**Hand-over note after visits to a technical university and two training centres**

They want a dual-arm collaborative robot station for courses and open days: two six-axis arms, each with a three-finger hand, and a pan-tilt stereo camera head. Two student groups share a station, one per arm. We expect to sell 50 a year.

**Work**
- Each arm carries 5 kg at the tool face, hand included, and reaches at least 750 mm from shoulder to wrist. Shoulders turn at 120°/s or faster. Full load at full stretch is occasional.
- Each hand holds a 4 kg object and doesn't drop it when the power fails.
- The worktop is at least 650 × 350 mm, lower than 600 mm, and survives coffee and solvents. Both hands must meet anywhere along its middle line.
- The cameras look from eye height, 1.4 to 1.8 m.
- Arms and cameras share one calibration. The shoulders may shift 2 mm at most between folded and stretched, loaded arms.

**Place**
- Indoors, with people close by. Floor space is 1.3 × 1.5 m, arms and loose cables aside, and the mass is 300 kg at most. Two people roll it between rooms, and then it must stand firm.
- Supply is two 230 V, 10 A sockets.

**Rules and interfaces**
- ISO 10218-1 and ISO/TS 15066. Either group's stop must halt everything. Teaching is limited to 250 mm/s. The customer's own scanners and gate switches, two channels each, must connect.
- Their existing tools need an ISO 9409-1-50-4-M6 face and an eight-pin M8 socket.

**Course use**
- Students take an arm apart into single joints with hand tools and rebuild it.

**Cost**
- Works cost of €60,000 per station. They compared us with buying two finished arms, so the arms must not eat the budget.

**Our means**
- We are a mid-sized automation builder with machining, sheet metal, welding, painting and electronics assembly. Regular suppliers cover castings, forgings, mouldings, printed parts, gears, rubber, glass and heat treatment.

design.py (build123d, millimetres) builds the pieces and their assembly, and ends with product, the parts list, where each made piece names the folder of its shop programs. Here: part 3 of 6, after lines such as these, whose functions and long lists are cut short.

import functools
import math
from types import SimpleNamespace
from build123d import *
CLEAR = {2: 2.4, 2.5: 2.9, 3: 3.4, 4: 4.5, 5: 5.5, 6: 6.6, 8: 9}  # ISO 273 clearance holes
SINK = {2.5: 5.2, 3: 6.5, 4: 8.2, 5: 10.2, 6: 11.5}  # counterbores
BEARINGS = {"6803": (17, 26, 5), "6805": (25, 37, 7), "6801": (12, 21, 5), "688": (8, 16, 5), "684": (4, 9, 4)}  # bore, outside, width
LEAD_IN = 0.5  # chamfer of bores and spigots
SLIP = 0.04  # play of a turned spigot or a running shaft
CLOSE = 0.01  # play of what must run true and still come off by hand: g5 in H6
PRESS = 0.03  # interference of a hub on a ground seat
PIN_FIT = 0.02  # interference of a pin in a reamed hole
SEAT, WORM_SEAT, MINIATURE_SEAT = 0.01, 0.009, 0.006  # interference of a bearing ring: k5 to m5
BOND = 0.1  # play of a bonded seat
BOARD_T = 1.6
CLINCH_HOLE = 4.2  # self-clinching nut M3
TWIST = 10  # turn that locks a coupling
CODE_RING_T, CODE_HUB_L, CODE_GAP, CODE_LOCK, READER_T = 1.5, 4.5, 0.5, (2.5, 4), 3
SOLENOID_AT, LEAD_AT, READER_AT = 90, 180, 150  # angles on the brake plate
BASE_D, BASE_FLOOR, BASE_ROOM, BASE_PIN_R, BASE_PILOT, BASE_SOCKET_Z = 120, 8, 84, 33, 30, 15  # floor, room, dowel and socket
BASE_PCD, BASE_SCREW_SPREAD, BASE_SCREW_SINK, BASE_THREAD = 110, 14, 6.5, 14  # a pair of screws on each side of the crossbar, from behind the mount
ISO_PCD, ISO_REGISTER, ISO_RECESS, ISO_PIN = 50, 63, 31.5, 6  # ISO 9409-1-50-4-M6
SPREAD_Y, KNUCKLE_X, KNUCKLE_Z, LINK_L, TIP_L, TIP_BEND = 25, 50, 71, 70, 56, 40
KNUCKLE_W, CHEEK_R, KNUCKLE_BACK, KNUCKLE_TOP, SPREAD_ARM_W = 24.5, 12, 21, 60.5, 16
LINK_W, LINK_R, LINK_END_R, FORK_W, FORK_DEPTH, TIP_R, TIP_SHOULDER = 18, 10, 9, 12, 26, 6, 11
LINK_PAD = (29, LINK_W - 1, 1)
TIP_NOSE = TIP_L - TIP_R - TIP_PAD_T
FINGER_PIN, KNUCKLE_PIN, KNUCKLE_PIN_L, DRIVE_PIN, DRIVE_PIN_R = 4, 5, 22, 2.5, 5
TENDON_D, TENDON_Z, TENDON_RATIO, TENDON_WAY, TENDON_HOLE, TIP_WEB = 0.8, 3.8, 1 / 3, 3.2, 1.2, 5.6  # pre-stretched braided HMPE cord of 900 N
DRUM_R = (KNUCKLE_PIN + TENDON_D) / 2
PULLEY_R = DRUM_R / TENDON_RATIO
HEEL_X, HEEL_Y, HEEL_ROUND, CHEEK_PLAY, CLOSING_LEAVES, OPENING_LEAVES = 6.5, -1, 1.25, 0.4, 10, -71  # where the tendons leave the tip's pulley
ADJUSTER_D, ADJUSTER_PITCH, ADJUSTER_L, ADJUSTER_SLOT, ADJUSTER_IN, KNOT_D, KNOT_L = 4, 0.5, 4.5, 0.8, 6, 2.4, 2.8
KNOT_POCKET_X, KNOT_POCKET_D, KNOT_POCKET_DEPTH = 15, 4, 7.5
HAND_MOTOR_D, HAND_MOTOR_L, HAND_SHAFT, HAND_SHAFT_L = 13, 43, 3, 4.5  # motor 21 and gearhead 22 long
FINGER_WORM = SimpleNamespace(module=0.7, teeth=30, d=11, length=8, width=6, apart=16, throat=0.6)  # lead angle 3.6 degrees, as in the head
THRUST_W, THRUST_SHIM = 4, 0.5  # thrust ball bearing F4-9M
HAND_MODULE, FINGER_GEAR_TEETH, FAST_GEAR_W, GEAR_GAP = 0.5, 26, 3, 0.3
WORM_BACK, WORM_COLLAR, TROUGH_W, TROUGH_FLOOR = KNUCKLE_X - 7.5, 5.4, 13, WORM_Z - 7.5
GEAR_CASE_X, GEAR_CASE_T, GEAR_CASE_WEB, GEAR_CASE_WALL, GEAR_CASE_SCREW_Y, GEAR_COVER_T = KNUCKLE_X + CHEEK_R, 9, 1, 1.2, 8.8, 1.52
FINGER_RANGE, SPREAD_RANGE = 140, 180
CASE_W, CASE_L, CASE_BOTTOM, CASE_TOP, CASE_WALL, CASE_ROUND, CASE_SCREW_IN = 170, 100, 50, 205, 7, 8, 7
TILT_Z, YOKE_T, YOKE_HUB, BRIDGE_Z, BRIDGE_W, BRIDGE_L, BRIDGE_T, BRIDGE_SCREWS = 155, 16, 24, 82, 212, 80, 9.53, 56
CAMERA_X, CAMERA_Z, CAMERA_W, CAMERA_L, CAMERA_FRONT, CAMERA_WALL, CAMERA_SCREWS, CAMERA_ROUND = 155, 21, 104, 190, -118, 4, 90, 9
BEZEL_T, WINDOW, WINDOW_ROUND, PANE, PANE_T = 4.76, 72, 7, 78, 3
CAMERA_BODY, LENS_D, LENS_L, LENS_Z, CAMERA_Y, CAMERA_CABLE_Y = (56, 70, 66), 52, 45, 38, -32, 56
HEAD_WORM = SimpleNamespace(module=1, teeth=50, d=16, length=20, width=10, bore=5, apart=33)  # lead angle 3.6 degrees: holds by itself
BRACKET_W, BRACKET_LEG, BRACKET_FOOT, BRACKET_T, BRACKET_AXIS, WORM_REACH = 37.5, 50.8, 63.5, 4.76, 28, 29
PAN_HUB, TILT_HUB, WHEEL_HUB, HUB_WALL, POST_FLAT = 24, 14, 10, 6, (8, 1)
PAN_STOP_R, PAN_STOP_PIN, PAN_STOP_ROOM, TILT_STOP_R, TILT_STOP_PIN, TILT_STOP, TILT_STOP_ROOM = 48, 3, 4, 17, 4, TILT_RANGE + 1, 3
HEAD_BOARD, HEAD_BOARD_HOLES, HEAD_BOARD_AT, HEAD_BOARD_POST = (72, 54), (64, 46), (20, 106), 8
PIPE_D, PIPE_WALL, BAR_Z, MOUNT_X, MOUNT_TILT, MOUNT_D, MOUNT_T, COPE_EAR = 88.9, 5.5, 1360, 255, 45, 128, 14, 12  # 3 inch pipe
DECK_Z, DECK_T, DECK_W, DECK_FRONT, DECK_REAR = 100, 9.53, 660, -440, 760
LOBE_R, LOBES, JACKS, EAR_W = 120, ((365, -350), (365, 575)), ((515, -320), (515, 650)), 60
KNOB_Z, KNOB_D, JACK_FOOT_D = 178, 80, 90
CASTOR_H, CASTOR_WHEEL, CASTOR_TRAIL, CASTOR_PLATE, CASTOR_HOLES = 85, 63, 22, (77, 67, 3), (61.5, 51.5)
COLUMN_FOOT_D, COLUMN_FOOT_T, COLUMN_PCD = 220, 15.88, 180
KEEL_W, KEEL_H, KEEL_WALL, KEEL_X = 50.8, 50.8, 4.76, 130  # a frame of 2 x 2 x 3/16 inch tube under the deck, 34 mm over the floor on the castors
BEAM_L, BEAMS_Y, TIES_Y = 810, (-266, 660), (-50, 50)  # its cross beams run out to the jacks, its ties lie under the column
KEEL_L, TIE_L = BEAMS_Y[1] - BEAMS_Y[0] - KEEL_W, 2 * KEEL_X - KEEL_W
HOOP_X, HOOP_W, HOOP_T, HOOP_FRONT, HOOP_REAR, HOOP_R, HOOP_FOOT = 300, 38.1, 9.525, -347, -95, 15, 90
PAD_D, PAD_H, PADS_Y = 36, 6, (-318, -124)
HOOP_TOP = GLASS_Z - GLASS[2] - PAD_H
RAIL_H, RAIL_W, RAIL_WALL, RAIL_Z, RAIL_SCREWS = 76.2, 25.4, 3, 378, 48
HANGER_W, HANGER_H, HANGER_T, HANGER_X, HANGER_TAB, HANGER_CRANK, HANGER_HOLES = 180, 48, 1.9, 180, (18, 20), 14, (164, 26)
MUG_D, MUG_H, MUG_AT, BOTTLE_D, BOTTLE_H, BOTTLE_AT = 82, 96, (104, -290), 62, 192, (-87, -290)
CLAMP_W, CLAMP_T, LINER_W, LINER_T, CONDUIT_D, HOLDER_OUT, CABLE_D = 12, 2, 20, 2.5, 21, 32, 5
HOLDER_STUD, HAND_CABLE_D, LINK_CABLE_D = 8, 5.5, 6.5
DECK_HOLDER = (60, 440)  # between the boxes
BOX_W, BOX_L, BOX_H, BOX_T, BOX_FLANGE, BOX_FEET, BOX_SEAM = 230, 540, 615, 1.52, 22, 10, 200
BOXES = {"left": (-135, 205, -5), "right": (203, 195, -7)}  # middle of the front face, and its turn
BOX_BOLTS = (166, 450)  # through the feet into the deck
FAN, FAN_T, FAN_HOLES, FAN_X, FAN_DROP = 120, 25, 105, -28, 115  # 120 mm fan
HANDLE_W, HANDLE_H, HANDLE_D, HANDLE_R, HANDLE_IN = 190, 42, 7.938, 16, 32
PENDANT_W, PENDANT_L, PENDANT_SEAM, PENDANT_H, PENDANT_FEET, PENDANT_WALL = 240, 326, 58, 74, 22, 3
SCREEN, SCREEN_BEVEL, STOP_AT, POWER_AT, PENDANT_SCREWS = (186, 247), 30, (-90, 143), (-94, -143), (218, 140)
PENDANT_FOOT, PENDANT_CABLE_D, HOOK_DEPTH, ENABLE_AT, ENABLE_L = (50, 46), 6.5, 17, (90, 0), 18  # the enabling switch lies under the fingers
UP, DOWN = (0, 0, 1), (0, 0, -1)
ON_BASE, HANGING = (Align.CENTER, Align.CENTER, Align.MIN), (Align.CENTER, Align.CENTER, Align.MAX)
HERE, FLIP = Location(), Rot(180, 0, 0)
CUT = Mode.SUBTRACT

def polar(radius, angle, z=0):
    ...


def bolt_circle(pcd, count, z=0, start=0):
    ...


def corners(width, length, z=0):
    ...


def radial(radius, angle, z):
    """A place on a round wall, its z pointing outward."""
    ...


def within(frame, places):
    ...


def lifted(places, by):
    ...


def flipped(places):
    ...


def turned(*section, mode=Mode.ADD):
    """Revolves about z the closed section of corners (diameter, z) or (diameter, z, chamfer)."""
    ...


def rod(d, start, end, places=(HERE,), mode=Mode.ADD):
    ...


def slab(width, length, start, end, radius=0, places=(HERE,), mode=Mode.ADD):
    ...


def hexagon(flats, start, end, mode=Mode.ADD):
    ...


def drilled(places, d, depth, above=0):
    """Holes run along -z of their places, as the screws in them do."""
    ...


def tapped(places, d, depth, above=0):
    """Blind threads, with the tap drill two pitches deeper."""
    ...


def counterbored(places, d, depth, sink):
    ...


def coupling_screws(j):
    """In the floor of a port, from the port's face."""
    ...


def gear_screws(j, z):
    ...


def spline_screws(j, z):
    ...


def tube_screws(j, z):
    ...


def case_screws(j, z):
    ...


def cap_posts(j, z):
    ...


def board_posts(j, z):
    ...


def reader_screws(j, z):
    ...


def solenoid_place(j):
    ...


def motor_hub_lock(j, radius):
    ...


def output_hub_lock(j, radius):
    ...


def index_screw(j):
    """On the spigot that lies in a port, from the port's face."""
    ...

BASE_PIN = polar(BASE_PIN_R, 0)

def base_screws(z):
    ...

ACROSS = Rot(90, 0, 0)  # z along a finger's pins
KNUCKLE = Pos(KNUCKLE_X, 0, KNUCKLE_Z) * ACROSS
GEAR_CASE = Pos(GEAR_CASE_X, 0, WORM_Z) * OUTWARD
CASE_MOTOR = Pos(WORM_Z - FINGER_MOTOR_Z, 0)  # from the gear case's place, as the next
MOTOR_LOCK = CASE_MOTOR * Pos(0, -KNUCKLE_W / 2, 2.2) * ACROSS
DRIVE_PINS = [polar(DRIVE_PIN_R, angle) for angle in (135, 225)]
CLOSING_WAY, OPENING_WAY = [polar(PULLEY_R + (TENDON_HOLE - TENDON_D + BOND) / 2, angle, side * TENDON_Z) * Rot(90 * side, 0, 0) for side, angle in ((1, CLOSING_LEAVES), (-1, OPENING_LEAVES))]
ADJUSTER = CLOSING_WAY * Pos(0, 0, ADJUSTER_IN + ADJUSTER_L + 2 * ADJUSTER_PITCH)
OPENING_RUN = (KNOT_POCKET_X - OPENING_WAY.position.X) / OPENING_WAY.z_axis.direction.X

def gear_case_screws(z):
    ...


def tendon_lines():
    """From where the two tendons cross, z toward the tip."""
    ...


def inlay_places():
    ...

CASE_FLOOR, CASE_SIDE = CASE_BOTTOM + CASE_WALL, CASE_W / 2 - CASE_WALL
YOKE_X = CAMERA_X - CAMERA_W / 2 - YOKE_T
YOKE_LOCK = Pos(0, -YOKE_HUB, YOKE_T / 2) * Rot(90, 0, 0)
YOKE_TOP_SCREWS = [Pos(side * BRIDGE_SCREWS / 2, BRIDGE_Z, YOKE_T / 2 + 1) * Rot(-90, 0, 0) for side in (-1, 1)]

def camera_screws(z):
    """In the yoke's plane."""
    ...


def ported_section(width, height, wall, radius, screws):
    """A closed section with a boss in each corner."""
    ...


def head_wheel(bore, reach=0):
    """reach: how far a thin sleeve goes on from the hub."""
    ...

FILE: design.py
def make_tilt_wheel():
    return head_wheel(TILT_HUB)


def make_tilt_shaft():
    journal, end, shoulder = BEARINGS["6801"][0], YOKE_X + YOKE_T, CASE_W / 2 - BEARINGS["6801"][2]
    stop = CASE_SIDE - BRACKET_AXIS - HEAD_WORM.width / 2 - WHEEL_HUB
    with BuildPart() as shaft:
        turned((0, -end), (journal - SLIP, -end, LEAD_IN), (journal - SLIP, -YOKE_X + 0.5), (journal + SEAT, -YOKE_X + 1), (journal + SEAT, -shoulder), (14.5, -shoulder), (14.5, stop - 4), (17, stop - 4), (17, stop),
               (TILT_HUB + PRESS, stop), (TILT_HUB + PRESS, shoulder, 0.3), (journal + SEAT, shoulder), (journal + SEAT, YOKE_X - 1), (journal - SLIP, YOKE_X - 0.5), (journal - SLIP, end, LEAD_IN), (0, end))
        for side in (-1, 1):  # flats for the yokes' set screws
            slab(journal, 2, side * (YOKE_X + 2), side * end, places=[Pos(0, -journal / 2)], mode=CUT)
    return shaft.part

def make_head_yoke():
    """Lies flat: z from its inner face, y up from the tilt axis."""
    with BuildPart() as yoke:
        with BuildSketch():
            with BuildLine():
                CenterArc((0, 0), YOKE_HUB, 180, 180)
                Polyline((YOKE_HUB, 0), (BRIDGE_L / 2 - 3, BRIDGE_Z), (3 - BRIDGE_L / 2, BRIDGE_Z), (-YOKE_HUB, 0))
            make_face()
        extrude(amount=YOKE_T)
        slab(14, 24, 0, 4, 4, [Pos(x, BRIDGE_Z - 18) for x in (-19, 0, 19)], CUT)  # ribbed inner face
        with BuildSketch():  # groove for the stop pin
            with BuildLine(mode=Mode.PRIVATE):
                sweep_of_pin = CenterArc((0, 0), TILT_STOP_R, -90 - TILT_STOP, 2 * TILT_STOP)
            SlotArc(sweep_of_pin, TILT_STOP_PIN + 1)
        extrude(amount=TILT_STOP_ROOM, mode=CUT)
        rod(BEARINGS["6801"][0], 0, YOKE_T, mode=CUT)
        counterbored(flipped(camera_screws(0)), 5, YOKE_T, 8)
        drilled([YOKE_LOCK], 5, YOKE_HUB)
        tapped(YOKE_TOP_SCREWS, 5, 10)
    return yoke.part


def bridge_screws(z):
    return corners(2 * YOKE_X + YOKE_T + 2, BRIDGE_SCREWS, z)


def make_head_bridge():
    with BuildPart() as bridge:
        slab(BRIDGE_W, BRIDGE_L, 0, BRIDGE_T, 4)
        drilled(bridge_screws(BRIDGE_T), CLEAR[5], BRIDGE_T)
    return bridge.part


def camera_section():
    return ported_section(CAMERA_W, CAMERA_W, CAMERA_WALL, CAMERA_ROUND, (CAMERA_SCREWS, CAMERA_SCREWS))


CAMERA_ENDS = (Pos(0, CAMERA_FRONT, 0) * Rot(90, 0, 0), Pos(0, CAMERA_FRONT + CAMERA_L, 0) * Rot(-90, 0, 0))


def camera_case(side):
    section = CAMERA_ENDS[0] * camera_section()
    with BuildPart() as case:
        extrude(section, -CAMERA_L)
        for end in CAMERA_ENDS:
            tapped(within(end, corners(CAMERA_SCREWS, CAMERA_SCREWS)), 3, 7)
        drilled(within(Location(Plane((0, 0, -CAMERA_Z), (0, -side, 0), (-side, 0, 0))), camera_screws(CAMERA_W / 2)), CLEAR[5], CAMERA_WALL)
        drilled([Pos(0, CAMERA_Y, -CAMERA_W / 2) * FLIP], 6.8, CAMERA_WALL)
        drilled([Pos(0, CAMERA_CABLE_Y, -CAMERA_W / 2) * FLIP], 13, CAMERA_WALL)
    return case.part


def make_left_camera_case():
    return camera_case(-1)


def make_right_camera_case():
    return camera_case(1)


def make_camera_back():
    with BuildPart() as plate:
        slab(CAMERA_W, CAMERA_W, 0, BEZEL_T, CAMERA_ROUND)
        drilled(corners(CAMERA_SCREWS, CAMERA_SCREWS, BEZEL_T), CLEAR[3], BEZEL_T)
    return plate.part


def make_camera_bezel():
    plate = make_camera_back()
    with BuildPart() as bezel:
        add(plate)
        slab(WINDOW, WINDOW, 0, BEZEL_T, WINDOW_ROUND, mode=CUT)
    return bezel.part


def make_pane(width, length, thick, radius):
    with BuildPart() as pane:
        slab(width, length, -thick, 0, radius)
    return pane.part


def make_camera():
    """Stands on z = 0 on its 1/4-20 thread and looks along -y."""
    with BuildPart() as camera:
        slab(*CAMERA_BODY[:2], 0, CAMERA_BODY[2], 3)
        rod(6.35, 0, 8, mode=CUT)
    return camera.part


def make_camera_lens():
    with BuildPart() as lens:
        turned((0, 0), (LENS_D - 8, 0), (LENS_D - 8, 12), (LENS_D, 14), (LENS_D, LENS_L, 1), (LENS_D - 8, LENS_L), (LENS_D - 12, LENS_L - 3), (26, LENS_L - 3), (22, LENS_L - 7), (12, LENS_L - 5), (0, LENS_L - 4.5))
    return lens.part


def make_camera_screw():
    with BuildPart() as screw:
        turned((0, -9.5), (6.35, -9.5, LEAD_IN), (6.35, 0), (11, 0), (11, 3.4, 1.6), (0, 3.4))
        hexagon(4, 1.4, 3.4, CUT)
    return screw.part


def make_grommet(hole, bore, wall):
    with BuildPart() as grommet:
        turned((bore, -2), (hole + 4, -2, 1), (hole + 4, 0), (hole, 0), (hole, wall), (hole + 2, wall), (hole, wall + 2), (bore, wall + 2))
    return grommet.part


def stepper_nets(axis):
    return [*[f"{axis}_{lead}" for lead in ("A1", "A2", "B1", "B2", "EA", "EB")], "+3V3", "GND"]


def make_head_board():
    with BuildPart() as board:
        slab(*HEAD_BOARD, 0, BOARD_T, 2)
        drilled(corners(*HEAD_BOARD_HOLES, BOARD_T), 2.7, BOARD_T)
    return board.part


# ================================================================ pedestal, base and table
def both_sides(spots, z=0):
    return [Pos(side * x, y, z) for x, y in spots for side in (-1, 1)]


def mount_face(side):
    """Where an arm stands, from the middle of the crossbar; y points to the rear."""
    return Pos(side * MOUNT_X, 0, 0) * Rot(0, side * (180 - MOUNT_TILT), 0) * Pos(0, 0, MOUNT_T)


FRONT = Rot(90, 0, 0)  # z toward the viewer
HOOP_BOLTS = (HOOP_FRONT + HOOP_FOOT - 25, HOOP_REAR - HOOP_FOOT + 25)
CASTOR_AXLE = Pos(0, CASTOR_TRAIL, CASTOR_WHEEL / 2 - CASTOR_H) * Rot(0, 90, 0)
RAIL_FACE = Pos(0, HOOP_FRONT + HOOP_T, RAIL_Z) * FRONT


def castor_screws(z):
    return [screw for lobe in both_sides(LOBES, z) for screw in within(lobe, corners(*CASTOR_HOLES))]


def box_place(side, z):
    x, y, turn = BOXES[side]
    return Pos(x, y, z) * Rot(0, 0, turn)


def deck_earth(side, z):
    """The bare seat beside a box on which its earth strap is screwed."""
    return box_place(side, z) * Pos(-BOX_W / 2 - 22, BOX_L - 20)


def deck_threads():
    return {4: [deck_earth(side, DECK_T) for side in BOXES], 6: [foot for side in BOXES for foot in within(box_place(side, DECK_T) * Pos(0, BOX_L / 2), corners(*BOX_BOLTS))],
            16: both_sides(JACKS, DECK_T), 8: [*castor_screws(DECK_T), *bolt_circle(COLUMN_PCD, 6, DECK_T, 30), *both_sides([(HOOP_X, y) for y in HOOP_BOLTS], DECK_T), Pos(*DECK_HOLDER, DECK_T)]}


def make_base_plate():
    with BuildPart() as plate:
        with BuildSketch():
            with Locations((0, (DECK_FRONT + DECK_REAR) / 2)):
                RectangleRounded(DECK_W, DECK_REAR - DECK_FRONT, 30)
            for lobe, jack in zip(both_sides(LOBES), both_sides(JACKS)):
                with Locations(lobe):
                    Circle(LOBE_R)
                SlotCenterPoint((lobe.position + jack.position) / 2, jack.position, EAR_W)
        extrude(amount=DECK_T)
        for d, places in deck_threads().items():
            drilled(places, d, DECK_T)
    return plate.part


def frame_tube(length):
    with BuildPart() as tube:
        with BuildSketch(Plane.YZ):
            RectangleRounded(KEEL_W, KEEL_H, 1.5 * KEEL_WALL)
            RectangleRounded(KEEL_W - 2 * KEEL_WALL, KEEL_H - 2 * KEEL_WALL, KEEL_WALL / 2, mode=CUT)
        extrude(amount=length / 2, both=True)
    return tube.part


def make_base_keel():
    return frame_tube(KEEL_L)


def make_base_beam():
    return frame_tube(BEAM_L)


def make_base_tie():
    return frame_tube(TIE_L)


def make_column_foot():
    with BuildPart() as foot:
        rod(COLUMN_FOOT_D, 0, COLUMN_FOOT_T)
        rod(PIPE_D - 30, 0, COLUMN_FOOT_T, mode=CUT)
        drilled(bolt_circle(COLUMN_PCD, 6, COLUMN_FOOT_T, 30), CLEAR[8], COLUMN_FOOT_T)
    return foot.part


def make_column():
    """Hangs from the crossbar's axis, coped to it."""
    foot = DECK_Z + COLUMN_FOOT_T - BAR_Z
    with BuildPart() as column:
        rod(PIPE_D, foot, -COPE_EAR)
        rod(PIPE_D - 2 * PIPE_WALL, foot, 0, mode=CUT)
        Cylinder(PIPE_D / 2, 2 * PIPE_D, rotation=(0, 90, 90), mode=CUT)
    return column.part


def make_crossbar():
    with BuildPart() as bar:
        Cylinder(PIPE_D / 2, 3 * MOUNT_X, rotation=(0, 90, 0))
        Cylinder(PIPE_D / 2 - PIPE_WALL, 3 * MOUNT_X, rotation=(0, 90, 0), mode=CUT)
        for side in (-1, 1):
            split(bisect_by=Plane(mount_face(side)).offset(-MOUNT_T), keep=Keep.BOTTOM)
    return bar.part


def make_arm_mount():
    with BuildPart() as mount:
        turned((BASE_PILOT, -MOUNT_T), (MOUNT_D, -MOUNT_T), (MOUNT_D, -6), (BASE_D + 1, 0), (BASE_PILOT, 0, LEAD_IN))
        counterbored(base_screws(-MOUNT_T), 6, MOUNT_T, BASE_SCREW_SINK)
        drilled([BASE_PIN], ISO_PIN - PIN_FIT, MOUNT_T)
    return mount.part


def hoop_corners():
    """(y, z) of the flat bar's middle line."""
    front, rear, low, high = HOOP_FRONT + HOOP_T / 2, HOOP_REAR - HOOP_T / 2, DECK_Z + HOOP_T / 2, HOOP_TOP - HOOP_T / 2
    return [(HOOP_FRONT + HOOP_FOOT, low), (front, low), (front, high), (rear, high), (rear, low), (HOOP_REAR - HOOP_FOOT, low)]


def rail_screws(x, z):
    return [Pos(x, side * RAIL_SCREWS / 2, z) for side in (-1, 1)]


def hanger_screws(side, z):
    return within(Pos(side * HANGER_X, 0), corners(*HANGER_HOLES, z))


def make_table_hoop():
    with BuildPart() as hoop:
        with BuildLine(Plane.YZ):
            FilletPolyline(*hoop_corners(), radius=HOOP_R)
        with BuildSketch(Plane((0, *hoop_corners()[0]), (1, 0, 0), (0, -1, 0))):
            Rectangle(HOOP_W, HOOP_T)
        sweep()
        drilled([Pos(0, y, DECK_Z + HOOP_T) for y in HOOP_BOLTS], CLEAR[8], HOOP_T)
        drilled(within(RAIL_FACE, rail_screws(0, HOOP_T)), CLEAR[6], HOOP_T)
        drilled([Pos(0, y, HOOP_TOP) for y in PADS_Y], 6, HOOP_T)
    return hoop.part


def make_table_rail():
    """A channel: its front face is z = 0."""
    length = 2 * HOOP_X + HOOP_W
    with BuildPart() as rail:
        slab(length, RAIL_H, 0, RAIL_W)
        slab(length, RAIL_H - 2 * RAIL_WALL, RAIL_WALL, RAIL_W, mode=CUT)
        for side in (-1, 1):
            drilled(rail_screws(side * HOOP_X, RAIL_WALL), CLEAR[6], RAIL_WALL)
            drilled(hanger_screws(side, RAIL_WALL), CLEAR[4], RAIL_WALL)
    return rail.part


def make_pendant_hanger():
    """Its top edge is bent forward to a shelf, from which two tabs rise into the pendant's feet."""
    (tab_w, tab_h), t, top = HANGER_TAB, HANGER_T, HANGER_H / 2
    with BuildPart() as hanger:
        with BuildLine(Plane.YZ):
            FilletPolyline((-top, t / 2), (top - t / 2, t / 2), (top - t / 2, HANGER_CRANK + t / 2), (top + tab_h, HANGER_CRANK + t / 2), radius=1.5 * t)
        with BuildSketch(Plane((0, -top, t / 2), (1, 0, 0), (0, 1, 0))):
            Rectangle(HANGER_W, t)
        sweep()
        slab(HANGER_W - 2 * tab_w, 2 * HANGER_H, HANGER_CRANK - 2 * t, HANGER_CRANK + t, mode=CUT)
        fillet(hanger.edges().filter_by(Axis.Z).group_by(Axis.Y)[-1], 6)
        drilled(corners(*HANGER_HOLES, t), CLEAR[4], t)
    return hanger.part


def make_glass_pad():
    with BuildPart() as pad:
        turned((0, -8), (6, -8), (6, 0), (PAD_D - 14, 0), (PAD_D, PAD_H - 1), (PAD_D, PAD_H), (0, PAD_H))
    return pad.part


def make_castor_plate():
    """The castor hangs from z = 0."""
    width, length, thick = CASTOR_PLATE
    with BuildPart() as plate:
        slab(width, length, -thick, 0, 7)
        turned((0, -thick), (50, -thick), (50, -9), (14, -9), (14, -12), (24, -12), (24, -14), (0, -14))
        drilled(corners(*CASTOR_HOLES), 8.2, thick)
    return plate.part


def make_castor_fork():
    low = CASTOR_AXLE.position.Z - 9
    with BuildPart() as fork:
        rod(50, -14, -9)
        with BuildSketch(Plane.YZ):
            Polygon((-20, -14), (CASTOR_TRAIL - 10, low), (CASTOR_TRAIL + 10, low), (20, -14), align=None)
        extrude(amount=18, both=True)
        slab(31, 2 * CASTOR_WHEEL, -CASTOR_H, -18, mode=CUT)
        rod(12 - BOND, -21, 21, [CASTOR_AXLE])
        turned((0, -9), (14.1, -9), (14.1, -11.95), (24.1, -11.95), (24.1, -18), (0, -18), mode=CUT)
    return fork.part


def make_castor_wheel():
    with BuildPart() as wheel:
        rod(CASTOR_WHEEL, -14, 14, [CASTOR_AXLE])
        rod(24, -15.3, 15.3, [CASTOR_AXLE])
        rod(12, -16, 16, [CASTOR_AXLE], CUT)
    return wheel.part


def make_jack_foot():
    with BuildPart() as foot:
        turned((0, 0), (JACK_FOOT_D, 0), (JACK_FOOT_D, 8, 2), (30, 24), (16, 26), (16, KNOB_Z - 6), (0, KNOB_Z - 6))
    return foot.part


def make_jack_knob():
    with BuildPart() as knob:
        turned((16, -32), (30, -32), (34, -12), (KNOB_D, -8, 3), (KNOB_D, 10, 6), (0, 13), (0, -6), (16, -6))
        rod(24, -14, 14, bolt_circle(KNOB_D + 12, 7), CUT)
    return knob.part


def make_mug():
    with BuildPart() as mug:
        with Locations(Pos(MUG_D / 2 + 4, 0, MUG_H / 2) * FRONT):
            Torus(32, 5.5)
        rod(MUG_D, 0, MUG_H)
        rod(MUG_D - 8, 6, MUG_H, mode=CUT)
        fillet(mug.edges().group_by(Axis.Z)[-1], 1.5)
    return mug.part


def make_bottle():
    with BuildPart() as bottle:
        turned((0, 0), (BOTTLE_D, 0, 5), (BOTTLE_D, 112, 5), (42, 132, 4), (40, BOTTLE_H - 22), (34, BOTTLE_H - 20), (34, BOTTLE_H - 2), (32, BOTTLE_H - 2), (32, BOTTLE_H - 21), (38, BOTTLE_H - 23), (40, 131, 4), (BOTTLE_D - 2, 111, 5), (BOTTLE_D - 2, 1, 5), (0, 1))
    return bottle.part


def make_bottle_cap():
    with BuildPart() as lid:
        turned((0, BOTTLE_H - 2), (34, BOTTLE_H - 2), (34, BOTTLE_H - 19), (39, BOTTLE_H - 19), (39, BOTTLE_H, 1.5), (0, BOTTLE_H))
    return lid.part


def make_clamp_half(d, boss):
    """Half of a two-screw pipe clamp round z, on the +x side."""
    inside = d / 2 + LINER_T
    ears = [Pos(0, side * (inside + 11), 0) * Rot(0, 90, 0) for side in (-1, 1)]
    with BuildPart() as half:
        with BuildSketch():
            Circle(inside + CLAMP_T)
            Rectangle(2 * (2 + CLAMP_T), 2 * (inside + 11))
            split(bisect_by=Plane.YZ.offset(2))
        extrude(amount=CLAMP_W / 2, both=True)
        rod(CLAMP_W + 5, 2, 2 + CLAMP_T, ears)
        if boss:
            rod(CLAMP_W - 0.5, inside, inside + 10, [Rot(0, 90, 0)])
            rod(8, inside + 9 - HOLDER_STUD, inside + 10, [Rot(0, 90, 0)], CUT)
            rod(10, 2, 8, ears)
            rod(6, 2, 8, ears, CUT)
        else:  # the two screws that draw the clamp shut are drawn as part of this half
            rod(11, 2, 8, ears)
            rod(6, -14, 2, ears)
        rod(2 * inside, -CLAMP_W, CLAMP_W, mode=CUT)
    return half.part


def make_clamp_liner(d):
    inside, lip = d + 2 * LINER_T, d + 2 * (LINER_T + CLAMP_T)
    with BuildPart() as liner:
        turned((d, -LINER_W / 2), (lip, -LINER_W / 2, 1), (lip, -CLAMP_W / 2), (inside, -CLAMP_W / 2), (inside, CLAMP_W / 2), (lip, CLAMP_W / 2), (lip, LINER_W / 2, 1), (d, LINER_W / 2))
    return liner.part


def make_conduit_holder():
    """The conduit runs along z; the M8 stud points to -x."""
    foot = HOLDER_OUT - LINER_T - 10
    with BuildPart() as holder:
        rod(CONDUIT_D + 9, -11, 11)
        slab(18, 16, 0, foot, 2, [Rot(0, -90, 0)])
        rod(8, foot, foot + HOLDER_STUD, [Rot(0, -90, 0)])
        rod(CONDUIT_D, -11, 11, mode=CUT)
    return holder.part


# ================================================================ control box: origin under the middle of its front face
BOX_BEND = 2 * BOX_T  # outer radius
SIDE_L, SIDE_H = BOX_L - 2 * BOX_T, BOX_H - 2 * BOX_T
SIDE_LIP = SIDE_L - 2 * (HANDLE_IN + 5)  # the top flanges reach to the handles
PANEL_X = BOX_W / 2 - 13
PANEL_ROWS = (40, BOX_H - BOX_SEAM - 25, BOX_H - BOX_SEAM + 25, BOX_H - 40)
FAN_PLACE = Pos(FAN_X, BOX_H - FAN_DROP)
PANEL_PLUG, PANEL_GROMMET, PANEL_HOLE = Pos(75, 468), Pos(-82, 300), 16
NAMEPLATE, NAMEPLATE_PLACE = (125, 98, 0.5), Pos(BOX_W / 2, 134, 442) * Rot(0, 90, 90)
HANDLE_FEET = corners(HANDLE_W, BOX_L - 2 * HANDLE_IN)
REAR_SOCKETS = {"arm": Pos(-60, 130), "hand": Pos(-20, 130), "head": Pos(20, 130), "camera": Pos(60, 130), "pendant": Pos(0, 330), "stop": Pos(-70, 275), "guard": Pos(70, 275), "network": Pos(-70, 215)}
SOCKET_KINDS = {  # IEC 61076-2: no plug fits another's socket
    "arm": ("M12 power", "L-coded, 4 pins and earth, 63 V 16 A"), "hand": ("M12 4", "A-coded, 4 pins, 250 V 4 A"), "head": ("M12 5", "B-coded, 5 pins, 60 V 4 A"),
    "camera": ("M12 8", "X-coded, 8 pins, 60 V 0.5 A, for power over Ethernet"), "pendant": ("M12 12", "A-coded, 12 pins, 30 V 1.5 A"), "stop": ("M12 8", "A-coded, 8 pins, 30 V 2 A"),
    "network": ("M12 4", "D-coded, 4 pins, 250 V 4 A"), "guard": ("M12 8", "A-coded, 8 pins, male, 30 V 2 A"),
}
MODE_SWITCH = Pos(70, 385)
INLET, INLET_CUT = Pos(0, 60), (47.5, 27.5)  # IEC C14 with switch and fuse
INLET_MOUTH = Pos(-13.5, 0, 3)
EARTH_STUD, BODY_STUD, TAG_T = Pos(75, 50), Pos(-85, 462), 1  # on the rear panel and on the floor
ARM_STUD, BOND_STUD = Pos(-78, 65), Pos(80, 92)  # earth for the arm cable, inside, and for the strap to the deck, outside
BOX_UNITS = {  # width, length and height, and the place on the floor from its middle
    "Drive supply": ((64, 250, 127), (-50, 40)),
    "Controller": ((64, 200, 190), (45, 20)),
    "Safety unit": ((110, 80, 110), (0, -170)),
}


def unit_screws(name):
    (width, length, _), _ = BOX_UNITS[name]
    return flipped([Pos(side * (width / 2 - 12), side * (length / 2 - 12)) for side in (-1, 1)])


def clinch_holes():
    return [Pos(end * SIDE_L / 2, row - BOX_H / 2, BOX_W / 2 - PANEL_X) * Rot(0, 90 * end, 0) for end in (-1, 1) for row in PANEL_ROWS]


def make_box_side():
    """A tray: its outer face on z = 0, x along the box, y up."""
    with BuildPart() as side:
        slab(SIDE_L - 2 * BOX_BEND, SIDE_H - 2 * BOX_BEND, 0, BOX_T)
        for plane, span, length in ((Plane.XZ, SIDE_L, SIDE_H - 2 * BOX_BEND), (Plane.YZ, SIDE_H, SIDE_LIP)):
            with BuildSketch(plane):
                with Locations((0, BOX_FLANGE)):
                    RectangleRounded(span, 2 * BOX_FLANGE, BOX_BEND)
                    RectangleRounded(span - 2 * BOX_T, 2 * (BOX_FLANGE - BOX_T), BOX_BEND - BOX_T, mode=CUT)
                    Rectangle(span, BOX_FLANGE, align=(Align.CENTER, Align.MIN), mode=CUT)
            extrude(amount=length / 2, both=True)
        drilled(clinch_holes(), CLINCH_HOLE, BOX_T)
    return side.part


def make_box_lid():
    with BuildPart() as lid:
        slab(BOX_W, BOX_L, 0, BOX_T, 2)
        drilled(lifted(HANDLE_FEET, BOX_T), CLEAR[4], BOX_T)
    return lid.part


def make_box_floor():
    with BuildPart() as floor:
        slab(BOX_W, BOX_L, 0, BOX_T, 2)
        for name, (_, spot) in BOX_UNITS.items():
            drilled(within(Pos(*spot), unit_screws(name)), CLEAR[4], BOX_T)
        rod(CLEAR[4], 0, BOX_T, [Pos(0, -BOX_L / 2) * BODY_STUD], CUT)
        rod(CLEAR[6], 0, BOX_T, corners(*BOX_BOLTS), CUT)
    return floor.part


def panel_screws(rows):
    return both_sides([(PANEL_X, row) for row in rows], BOX_T)


def box_panel(low, high, rows):
    """Seen from outside: y up from the box's underside."""
    with BuildPart() as panel:
        slab(BOX_W, high - low - 0.6, 0, BOX_T, 1, [Pos(0, (low + high) / 2)])
        drilled(panel_screws(rows), CLEAR[3], BOX_T)
    return panel.part


def make_box_front():
    blank = box_panel(BOX_T, BOX_H - BOX_SEAM, PANEL_ROWS[:2])
    with BuildPart() as panel:
        add(blank)
        rod(PANEL_HOLE, 0, BOX_T, [PANEL_GROMMET], CUT)
    return panel.part


def make_box_fan_panel():
    blank = box_panel(BOX_H - BOX_SEAM, BOX_H - BOX_T, PANEL_ROWS[2:])
    with BuildPart() as panel:
        add(blank)
        rod(FAN - 4, 0, BOX_T, [FAN_PLACE], CUT)
        rod(PANEL_HOLE, 0, BOX_T, [PANEL_PLUG], CUT)
        drilled(within(FAN_PLACE, corners(FAN_HOLES, FAN_HOLES, BOX_T)), CLEAR[4], BOX_T)
    return panel.part


def make_box_rear():
    blank = box_panel(BOX_T, BOX_H - BOX_T, PANEL_ROWS)
    with BuildPart() as panel:
        add(blank)
        rod(12.3, 0, BOX_T, REAR_SOCKETS.values(), CUT)
        slab(*INLET_CUT, 0, BOX_T, 1, [INLET], CUT)
        rod(CLEAR[4], 0, BOX_T, [EARTH_STUD, ARM_STUD, BOND_STUD], CUT)
        rod(16.2, 0, BOX_T, [MODE_SWITCH], CUT)  # IEC 60947 16 mm hole
        slab(140, 5, 0, BOX_T, 2, [Pos(0, 440 + 14 * k) for k in range(8)], CUT)  # air outlet
    return panel.part


def make_box_handle():
    top = HANDLE_H - HANDLE_D / 2
    with BuildPart() as handle:
        with BuildLine(Plane.XZ):
            FilletPolyline((-HANDLE_W / 2, 0), (-HANDLE_W / 2, top), (HANDLE_W / 2, top), (HANDLE_W / 2, 0), radius=HANDLE_R)
        with BuildSketch(Plane((-HANDLE_W / 2, 0, 0))):
            Circle(HANDLE_D / 2)
        sweep()
        tapped(flipped(both_sides([(HANDLE_W / 2, 0)])), 4, 10)
    return handle.part


def make_fan():
    with BuildPart() as fan:
        slab(FAN, FAN, -FAN_T, 0, 6)
        rod(FAN - 4, -FAN_T, 0, mode=CUT)
        rod(42, -FAN_T, -2)
        slab(FAN - 2, 5, -FAN_T, 2 - FAN_T)
        with Locations(*[place * Rot(30, 0, 0) for place in bolt_circle(72, 7, -FAN_T / 2)]):
            Box(38, 24, 1.5)
        drilled(corners(FAN_HOLES, FAN_HOLES), 4.3, FAN_T)
    return fan.part


def make_fan_guard():
    with BuildPart() as guard:
        with BuildSketch():
            RectangleRounded(FAN + 8, FAN + 8, 5)
            for radius in range(58, 16, -7):
                Circle(radius, mode=CUT)
                Circle(radius - 4.5)
            for angle in range(0, 180, 45):
                Rectangle(FAN, 3, rotation=angle)
        extrude(amount=4)
        drilled(corners(FAN_HOLES, FAN_HOLES, 4), CLEAR[4], 4)
    return guard.part


def make_box_unit(name):
    (width, length, height), _ = BOX_UNITS[name]
    with BuildPart() as unit:
        slab(width, length, 0, height, 2)
        drilled(unit_screws(name), 4, 8)
    return unit.part


def make_mains_inlet():
    with BuildPart() as inlet:
        slab(*INLET_CUT, -24, 0, 1)
        slab(INLET_CUT[0] + 4, INLET_CUT[1] + 3.5, 0, 3, 2)
        slab(17, 24, -16, 0, 2, [INLET_MOUTH], CUT)
        slab(4, 2, -16, -1, places=within(INLET_MOUTH, [Pos(-2, -7), Pos(2, 0), Pos(-2, 7)]))
        slab(11, 17, 3, 6, 1, [Pos(14, 0)])
    return inlet.part


def make_mode_switch():
    """With its key."""
    body = make_button_body()
    with BuildPart() as switch:
        add(body)
        slab(2, 7, 5, 10)
        rod(18, -1, 1, [radial(0, 0, 18)])
    return switch.part


def make_guard_plug():
    """Bridges the safeguard and outside stop inputs until a lead from the guard relays or a stop button takes its place."""
    with BuildPart() as plug:
        turned((12, 4), (15, 4, LEAD_IN), (15, 18), (13, 20), (13, 40, 2), (0, 40), (0, 13), (12, 13))
    return plug.part


def make_box_foot():
    with BuildPart() as foot:
        turned((CLEAR[6], 0), (30, 0), (30, BOX_FEET, 1), (CLEAR[6], BOX_FEET))
    return foot.part


def make_hole_plug():
    with BuildPart() as plug:
        turned((0, -3), (PANEL_HOLE - 1, -3), (PANEL_HOLE + 1, 0), (PANEL_HOLE, 0), (PANEL_HOLE, BOX_T), (PANEL_HOLE + 4, BOX_T), (PANEL_HOLE + 4, BOX_T + 2.5, 1.5), (0, BOX_T + 2.5))
    return plug.part


def make_nameplate():
    with BuildPart() as plate:
        slab(*NAMEPLATE[:2], 0, NAMEPLATE[2], 3)
    return plate.part


# ================================================================ teach pendant
PENDANT_OUTLET = Pos(PENDANT_W / 2 - 36, PENDANT_L / 2 - 0.15, PENDANT_SEAM - 18) * Rot(-90, 0, 0)
PENDANT_PADS = corners(PENDANT_W - 74, PENDANT_L - 98)
ENABLE_SWITCH = Pos(*ENABLE_AT, PENDANT_FEET) * FLIP


def pendant_outline(less=0):
    """Bumpers at the corners, and a grip with finger hollows at each end."""
    half_w, half_l = PENDANT_W / 2 - less, PENDANT_L / 2 - less
    quarter = [(half_w, half_l - 18 + less / 2), (half_w - 22 + less / 2, half_l), (half_w - 50 + 1.5 * less, half_l), (half_w - 68 + 1.5 * less, half_l - 19)]
    half = quarter + [(-x, y) for x, y in reversed(quarter)]
    with BuildSketch() as plan:
        Polygon(*half, *[(-x, -y) for x, y in half], align=None)
        fillet(plan.vertices(), 8)
        with GridLocations(24, PENDANT_L + 6, 4, 2):
            Circle(24 + less, mode=CUT)
    return plan.sketch


def hook_pocket(side, more=0, length=PENDANT_W / 3):
    """The room for a hanger's tab in an upper foot, open downward and outward. more: a wall round it."""
    inner, end = HANGER_W / 2 - HANGER_TAB[0] - 1, PENDANT_PADS[-1].position.Y - PENDANT_FOOT[1] / 2 + HOOK_DEPTH
    with BuildPart() as pocket:
        with BuildSketch(Plane((side * (inner - more), end - HOOK_DEPTH, PENDANT_WALL + 2), (0, 1, 0), (side, 0, 0))):
            Rectangle(2 * (HOOK_DEPTH + more), HANGER_T + 1 + 2 * more)
        extrude(amount=length, taper=-1)
    return pocket.part


def pendant_tray():
    outside, inside = [Pos(0, 0, PENDANT_SEAM) * pendant_outline(less) for less in (0, PENDANT_WALL)]
    depth, screws = PENDANT_SEAM - PENDANT_FEET, corners(*PENDANT_SCREWS, PENDANT_FEET)
    pockets, walls = [[hook_pocket(side, more) for side in (-1, 1)] for more in (0, PENDANT_WALL)]
    with BuildPart() as hollows:
        with BuildSketch(Plane.XY.offset(PENDANT_FEET + PENDANT_WALL)):
            with Locations(*PENDANT_PADS):
                RectangleRounded(*[size - 2 * PENDANT_WALL for size in PENDANT_FOOT], 9)
        extrude(amount=-PENDANT_FEET, taper=2)
        add(walls, mode=CUT)
    with BuildPart() as shell:
        extrude(outside, -depth, taper=1)
        with BuildSketch(Plane.XY.offset(PENDANT_FEET)):
            with Locations(*PENDANT_PADS):
                RectangleRounded(*PENDANT_FOOT, 12)
        extrude(amount=-PENDANT_FEET, taper=2)
        chamfer(shell.edges().group_by(Axis.Z)[0], 2)
        extrude(inside, PENDANT_WALL - depth, taper=1, mode=CUT)
        add([hollows.part, *pockets], mode=CUT)
        with Locations(*screws):
            Cone(6.5, 5.5, depth, align=ON_BASE)
            Cone(4, SINK[3] / 2, depth - 4, align=ON_BASE, mode=CUT)
        rod(CLEAR[3], 0, depth, screws, CUT)
    return shell.part


def make_pendant_back():
    tray = pendant_tray()
    with BuildPart() as shell:
        add(tray)
        drilled([PENDANT_OUTLET], 12.2, 8, above=3)
        drilled([ENABLE_SWITCH], 16.5, PENDANT_WALL)
    return shell.part


def make_pendant_front():
    outside, inside = pendant_outline(), pendant_outline(PENDANT_WALL)
    under = PENDANT_H - PENDANT_WALL
    with BuildPart() as shell:
        extrude(Pos(0, 0, PENDANT_SEAM) * outside, PENDANT_H - PENDANT_SEAM)
        chamfer(shell.edges().group_by(Axis.Z)[-1], 1.5)
        extrude(Pos(0, 0, PENDANT_SEAM) * inside, under - PENDANT_SEAM, mode=CUT)
        with BuildSketch(Plane.XY.offset(under)):
            RectangleRounded(*SCREEN, 1)
        extrude(amount=PENDANT_WALL, taper=-SCREEN_BEVEL, mode=CUT)
        rod(10, PENDANT_SEAM, under, corners(*PENDANT_SCREWS))
        drilled(flipped(corners(*PENDANT_SCREWS, PENDANT_SEAM)), 4, 8)
        rod(16.2, under, PENDANT_H, [Pos(*STOP_AT), Pos(*POWER_AT)], CUT)  # IEC 60947 16 mm holes
    return shell.part


def make_button_body():
    """Seated on z = 0 of the pendant's wall."""
    with BuildPart() as body:
        turned((0, -28), (16, -28), (16, 0), (20, 0), (20, 5, 1), (0, 5))
    return body.part


def make_stop_head():
    with BuildPart() as head:
        turned((0, 5), (15, 5), (15, 12), (30, 13), (30, 25, 4), (0, 27))
    return head.part


def make_enabling_switch():
    with BuildPart() as switch:
        turned((0, -ENABLE_L), (16, -ENABLE_L), (16, 0), (20, 0), (20, 4), (17, 5), (16, 15, 3), (0, 15))
    return switch.part


def make_cable_gland():
    with BuildPart() as gland:
        turned((0, -8), (12, -8), (12, 5.5), (16.7, 5.5), (16.7, 19, 3), (0, 19))
        hexagon(15, 0, 3.5)
        rod(PENDANT_CABLE_D, -8, 19, mode=CUT)
    return gland.part


# ================================================================ where the pieces stand, and the order in which they go together
# Screws in tapped metal and plain nuts are set with medium thread locker, but for the jacks and the earth studs.
PLACES, BODIES, JOINS, JOINTS, COUPLES, DRIVES, TOOLS, TENDONS, GROUPS, HARNESSES = {}, {"frame": []}, [], [], [], [], [], [], [], []
SCREW_NAMES = {"ISO4762": "Cap screw", "ISO7380": "Button screw", "ISO7045": "Pan screw", "ISO10642": "Countersunk screw", "ISO4026": "Set screw"}
SCREWS = {}
SIDES = {"left": -1, "right": 1}


def point(place, x=0, y=0, z=0):
    return [round(v, 3) for v in (place * Pos(x, y, z)).position]


def heading(place, way=UP):
    return [round(v, 7) for v in (place * Pos(*way)).position - place.position]


class Bench:
    """A sub-assembly: places and ways count from its frame, and each call is a step of its order."""

    def __init__(self, name, frame, body):
        self.name, self.frame, self.body, self.steps = name, frame, body, []

    def copy(self, piece, place=HERE, body=None, **joins):
        PLACES.setdefault(piece, []).append(self.frame * place)
        name = f"{piece}-{len(PLACES[piece])}"
        BODIES.setdefault(body or self.body, []).append(name)
        for kind, others in joins.items():
            JOINS.extend([name, other, kind] for other in ([others] if isinstance(others, str) else others))
        return name

    def step(self, names, way=UP, travel=160, path=None, **words):
        if path:
            words["path"] = [heading(self.frame, move) for move in path]
        elif self.steps and "in_place" not in words:
            words.update({"from": heading(self.frame, way), "travel": travel})
        self.steps.append({"put": names, **words})
        return names

    def put(self, piece, place=HERE, way=UP, travel=160, body=None, path=None, **joins):
        return self.step([self.copy(piece, place, body, **joins)], way, travel, path)[0]

    def each(self, piece, places, travel=60, body=None, **joins):
        """Copies that come along z of their places; those that come the same way share a step."""
        ways, names = {}, [self.copy(piece, place, body, **joins) for place in places]
        for name, place in zip(names, places):
            ways.setdefault(tuple(heading(place)), []).append(name)
        for way, alike in ways.items():
            self.step(alike, way, travel)
        return names

    def screws(self, standard, d, length, places, body=None, travel=70, aside=None):
        """aside gives the moves from the side to a screw's place, where something stands over it."""
        name = f"{SCREW_NAMES[standard]} M{d}x{length}"
        SCREWS[name] = f"{standard} M{d}x{length}"
        if aside:
            return [self.put(name, place, body=body, path=[heading(place, (0, 0, travel)), *aside(place.position)]) for place in places]
        return self.each(name, places, travel, body)

    def bearing(self, size, place, way, shaft_body, seat_body, travel=120):
        inner, outer = self.copy(f"Bearing {size} inner", place, shaft_body), self.copy(f"Bearing {size} outer", place, seat_body)
        return self.step([inner, outer], way, travel)

    def take(self, other, way=UP, travel=160, path=None, **words):
        GROUPS.append({"group": other.name, "steps": other.steps})
        self.step([f"@{other.name}"], way, travel, path, **words)

    def sub(self, name, body=None, place=HERE):
        return Bench(f"{self.name} {name}", self.frame * place, body or self.body)


def hinge(name, on, moves, place, span=None, **words):
    JOINTS.append({"name": name, "type": "hinge", "on": on, "moves": moves, "at": point(place), "axis": heading(place), **({"range": list(span)} if span else {}), **words})


def drive(joint, by, rated, peak, speed, brake=False):
    DRIVES.append({"joint": joint, "by": by, "rated": rated, "peak": peak, "speed": speed, "brake": brake})


def stand_screws(bench, j, face):
    """The coupling screws stand in a port before it meets its flange."""
    bench.each(f"{j.name} coupling screw", within(face, lifted(coupling_screws(j), j.spigot_h + j.collar)), 70)


def locate(bench, j, face, body=None):
    """A radial screw through the port's slot sets the angle."""
    bench.screws("ISO4026", j.screw, 2 * j.screw, [face * index_screw(j) * Pos(0, 0, j.screw - 1.1)], body, 20)

def joint_module(name, j, frame, mating_port, fixed, moving):
    """Builds one module. fixed: the body of its housing; moving: the body of its output, which is coupled to mating_port."""
    size, spin = j.name, f"{name} rotor"
    out = frame.inverse() * mating_port * FLIP * Pos(0, 0, -j.mate)
    m = Bench(name, frame, fixed)
    m.j = j

    spindle = m.sub("spindle", spin)
    shaft = spindle.put(f"{size} motor shaft")
    m.rotor = spindle.put(f"{size} rotor", way=DOWN, glue=shaft)

    motor = m.sub("drive")
    case = motor.put(f"{size} motor case")
    front = motor.bearing(j.bearing, Pos(0, 0, j.seat), DOWN, spin, fixed)
    JOINS.append([front[1], case, "press"])
    m.stator = motor.put(f"{size} stator", way=DOWN, glue=case)
    motor.take(spindle, DOWN)
    rear = motor.bearing(j.bearing, Pos(0, 0, j.rear_bearing), DOWN, spin, fixed)
    JOINS.extend([ring[0], shaft, "press"] for ring in (front, rear))
    flange = motor.put(f"{size} bearing flange", way=DOWN, press=rear[1])
    motor.put(f"{size} lead tube", polar(j.lead_r, LEAD_AT), DOWN, 40, glue=flange)
    clutch = motor.put(f"{size} tolerance ring", way=DOWN, body=spin, press=shaft)
    motor.put(f"{size} brake ring", way=DOWN, body=spin, press=clutch)
    motor.put(f"{size} shaft seal", Pos(0, 0, j.seat + j.bearing_w + 1), press=case)
    hat, cam = motor.copy(f"{size} flexspline"), motor.copy(f"{size} wave generator", body=spin, press=shaft)
    m.cam, m.hat, m.spline = cam, hat, motor.copy(f"{size} circular spline", out, moving)
    motor.step([hat, cam, motor.copy(f"{size} outer race"), motor.copy(f"{size} inner race", out, moving), m.spline])

    m.housing = m.put(f"{size} housing")
    m.put(f"{size} gasket", j.rear_face * FLIP, DOWN, glue=m.housing)
    m.take(motor, travel=200)
    m.screws("ISO4762", j.screw, j.gear_screw, gear_screws(j, j.brim + j.race_w))
    m.put(f"{size} brake plate", way=DOWN)
    m.screws("ISO4762", j.case_screw, j.case_screw_len, case_screws(j, j.plate_rear))
    m.solenoid, _ = m.step([m.copy("Brake solenoid", solenoid_place(j)), m.copy("Brake pin", solenoid_place(j))], DOWN)
    m.ring = m.put(f"{size} slide ring", body=moving)
    output = m.sub("output", moving, out)
    output.put(f"{size} nose seal", Pos(0, 0, j.spline_face + j.nose_seal[2] + 0.5) * FLIP, DOWN, 20, press=output.put(f"{size} output flange"))
    m.take(output)
    m.screws("ISO4762", j.screw, j.spline_screw, within(out, spline_screws(j, j.flange_face - j.screw - 0.5)), moving)
    m.tube = m.put(f"{size} wire tube", out, body=moving)
    m.screws("ISO7045", 2, 5, within(out, tube_screws(j, j.tube_seat + 2)), moving)
    fast = m.sub("motor code", spin)
    hub = fast.put(f"{size} motor code hub")
    JOINS.append([fast.bearing(j.tube_bearing, Pos(0, 0, j.reader - READER_T), DOWN, moving, spin, 20)[1], hub, "press"])
    fast.put(f"{size} code ring", Pos(0, 0, j.shaft_end), DOWN, 20, glue=hub)
    m.take(fast, DOWN)
    m.screws("ISO4026", *CODE_LOCK, [motor_hub_lock(j, (j.hub - CLOSE) / 2 + CODE_LOCK[1])], spin)
    m.reader = m.put(f"{size} encoder reader", way=DOWN)
    m.screws("ISO4762", 2, 16, reader_screws(j, j.reader - READER_T))
    slow = m.sub("output code", moving)
    slow.put(f"{size} code ring", Pos(0, 0, j.tube_step), travel=20, glue=slow.put(f"{size} output code hub"))
    m.take(slow, DOWN)
    m.screws("ISO4026", *CODE_LOCK, [output_hub_lock(j, (j.tube_tail - CLOSE) / 2 + CODE_LOCK[1])], moving)
    m.posts = m.each(f"Standoff M2.5x{j.board_post}", board_posts(j, j.plate_rear))
    m.each(f"Standoff M3x{j.cap_post}", cap_posts(j, j.plate_rear))
    m.board = m.put(f"{size} drive board", Pos(0, 0, j.board) * FLIP, DOWN)
    m.screws("ISO7045", 2.5, 6, board_posts(j, j.board - BOARD_T))
    m.tube_grommet = m.put(f"{size} tube grommet", Pos(0, 0, j.tube_seat + 2), travel=20, body=moving, press=m.tube)
    m.grommet = m.put(f"{size} board grommet", Pos(0, 0, j.board_top) * FLIP, DOWN, 40, snap=m.board)
    m.moving, m.out = moving, frame * out
    return m


def couple(bench, m, newcomer):
    """Twist lock: the screw heads pass the keyholes, a short turn seats them, and a radial screw sets the angle.

    With the slide ring pushed back, an open-jaw torque spanner has 4.4 mm (large) or 5.9 mm (small) under the washers. It tightens the screws crosswise,
    M4 to 2.9 N m and M3 to 1.3 N m; then the ring is drawn out and the band goes over it."""
    j, sense = m.j, -1 if newcomer is m else 1
    bench.take(newcomer, heading(m.frame, (0, 0, sense)), 120, turn={"at": point(m.frame), "axis": heading(m.frame), "angle": sense * TWIST})
    locate(bench, j, m.out * Pos(0, 0, j.mate) * FLIP, m.moving)
    bench.step([bench.copy(f"{j.name} band", m.frame, m.moving, press=m.ring)], in_place="opened")  # a rubber ring, stretched on: its tension grips all round


def close_module(bench, m):
    j = m.j
    m.cap = bench.put(f"{j.name} cap", m.frame, heading(m.frame, DOWN), 70, m.body)
    bench.screws("ISO4762", 3, 8, within(m.frame, cap_posts(j, j.plate_rear - j.cap_post - 2)), m.body, 30)


def meshed(teeth, mate_teeth, toward, mate_turn=0):
    """The turn of a gear that puts its teeth between those of a mate, which lies toward that angle."""
    return toward + (180 + (toward + 180 - mate_turn) * mate_teeth) / teeth


def finger_drive(base, worm_body, motor_body):
    """Gear case, motor and worm go into the knuckle as one."""
    unit, width = base.sub("drive", place=GEAR_CASE), BEARINGS["684"][2]
    face, gears = CASE_MOTOR * polar(0, 180 / FINGER_GEAR_TEETH, width), GEAR_CASE_WEB + GEAR_GAP
    unit.put("Finger gear case")
    unit.parts = unit.step([unit.copy("Finger motor", face), unit.copy("Finger motor shaft", face, motor_body)], DOWN, 30)
    unit.screws("ISO4026", 2.5, 4, [MOTOR_LOCK * Pos(0, 0, 4 - (KNUCKLE_W - HAND_MOTOR_D + SLIP) / 2)], travel=20)
    spindle = unit.sub("spindle", worm_body)
    unit.worm = spindle.put("Finger worm", polar(0, 180, KNUCKLE_X - GEAR_CASE_X))
    tail = Pos(0, 0, WORM_BACK - GEAR_CASE_X) * FLIP
    for seat in (HERE, tail):
        JOINS.append([spindle.bearing("684", seat, heading(seat), worm_body, base.body, 20)[0], unit.worm, "press"])
    spindle.each("Thrust shim", lifted([tail], width), 20)
    thrust = tail * Pos(0, 0, width + THRUST_SHIM)
    spindle.step([spindle.copy("Thrust bearing shaft washer", thrust, press=unit.worm), spindle.copy("Thrust bearing seat washer", thrust, base.body)], DOWN, 20)
    unit.take(spindle, DOWN, 60)
    driver = unit.put("Finger gear", face * Pos(0, 0, gears), travel=20, body=motor_body, glue=unit.parts[1])
    driven = unit.put("Finger gear", polar(0, 180, width + gears), travel=20, body=worm_body, glue=unit.worm)
    hinge(worm_body, base.body, worm_body, unit.frame)
    hinge(motor_body, base.body, motor_body, unit.frame * face)
    unit.couple = {"follows": motor_body, "drive": worm_body, "ratio": -1, "between": [driver, driven]}
    return unit


def finger(hand, name, place, body, knuckle_piece):
    base = Bench(f"{name} base", hand.frame * place, body)
    link_body, tip_body, worm_body = f"{name} link", f"{name} tip", f"{name} worm"
    tip_place = Pos(LINK_L, 0) * Rot(0, 0, TIP_BEND)

    digit = base.sub("digit", link_body, KNUCKLE)
    link = digit.put("Finger link")
    clutch = digit.sub("clutch")
    hub = clutch.put("Finger hub")
    mesh = polar(0, 180 / FINGER_WORM.teeth)  # puts a tooth into the worm's groove
    wheel = clutch.put("Finger wheel", mesh, travel=20, press=clutch.put("Finger tolerance ring", travel=20, press=hub))
    digit.take(clutch, (-1, 0, 0), 40)
    digit.each("Dowel 2.5x18", lifted(DRIVE_PINS, -LINK_W / 2), 30, press=[link, hub])
    tip = digit.put("Finger tip", tip_place, heading(tip_place, (1, 0, 0)), 40, tip_body)
    digit.put("Dowel 4x18", Pos(LINK_L, 0, -LINK_W / 2), travel=30, press=link)
    digit.each("Tendon adjuster", [tip_place * ADJUSTER], 20, tip_body)
    digit.put("Finger pad", tip_place * Pos(TIP_NOSE, TIP_R) * ACROSS, heading(tip_place, (0.94, 0.34, 0)), 20, tip_body, glue=tip)
    taper = math.degrees(math.atan2(LINK_R - LINK_END_R, LINK_L))
    digit.each("Link pad", [Pos(0, LINK_R) * polar(FORK_DEPTH + 1 + LINK_PAD[0] / 2, -taper) * Rot(-90, 0, 0)], 20, glue=link)

    base.knuckle = base.put(knuckle_piece)
    unit = finger_drive(base, worm_body, f"{name} motor")
    base.take(unit, (1, 0, 0), 60)
    base.each("Finger gear cover", [GEAR_CASE * Pos(0, 0, GEAR_CASE_T)], 20)
    base.screws("ISO7045", 2.5, 16, within(GEAR_CASE, gear_case_screws(GEAR_CASE_T + GEAR_COVER_T)), travel=30)
    base.take(digit, travel=40)
    base.each("Knuckle pin", [KNUCKLE * Pos(0, 0, -KNUCKLE_PIN_L / 2)], 40, press=base.knuckle)
    for place, side in zip(inlay_places(), (-1, 1)):
        base.put("Knuckle inlay", place, (0, side, 0), 20, glue=base.knuckle)
    base.motor = unit.parts[0]

    hinge(name, body, link_body, digit.frame, (0, FINGER_RANGE))
    hinge(tip_body, link_body, tip_body, digit.frame * tip_place, (0, FINGER_RANGE * TENDON_RATIO))
    COUPLES.extend([{"follows": worm_body, "drive": name, "ratio": -FINGER_WORM.teeth, "between": [unit.worm, wheel]}, unit.couple])
    COUPLES.append({"follows": tip_body, "drive": name, "ratio": TENDON_RATIO, "cable": True})
    run, pulley = math.sqrt(LINK_L ** 2 - (DRUM_R + PULLEY_R) ** 2) / (DRUM_R + PULLEY_R), digit.frame * tip_place
    ends = ((-1, OPENING_LEAVES, OPENING_WAY, OPENING_RUN - KNOT_POCKET_D / 2), (1, CLOSING_LEAVES, ADJUSTER, -KNOT_L))
    for (side, leaves, bore, knot), line in zip(ends, within(digit.frame, tendon_lines())):  # an opening and a closing tendon; their turns round the knuckle pin are left out
        wrap = pulley * polar(PULLEY_R, leaves, side * TENDON_Z)
        TENDONS.append({"d": TENDON_D, "finish": "white plastic", "through": [[body, point(line, z=-run * DRUM_R), heading(line)], [link_body, point(line, z=run * PULLEY_R), heading(line)],
                                                                               [tip_body, point(wrap), heading(wrap, (0, -side, 0))], [tip_body, point(pulley * bore, z=knot), heading(pulley * bore)]]})
    drive(name, unit.parts, 3, 4, 130)  # 31 N at the middle of a pad
    return base
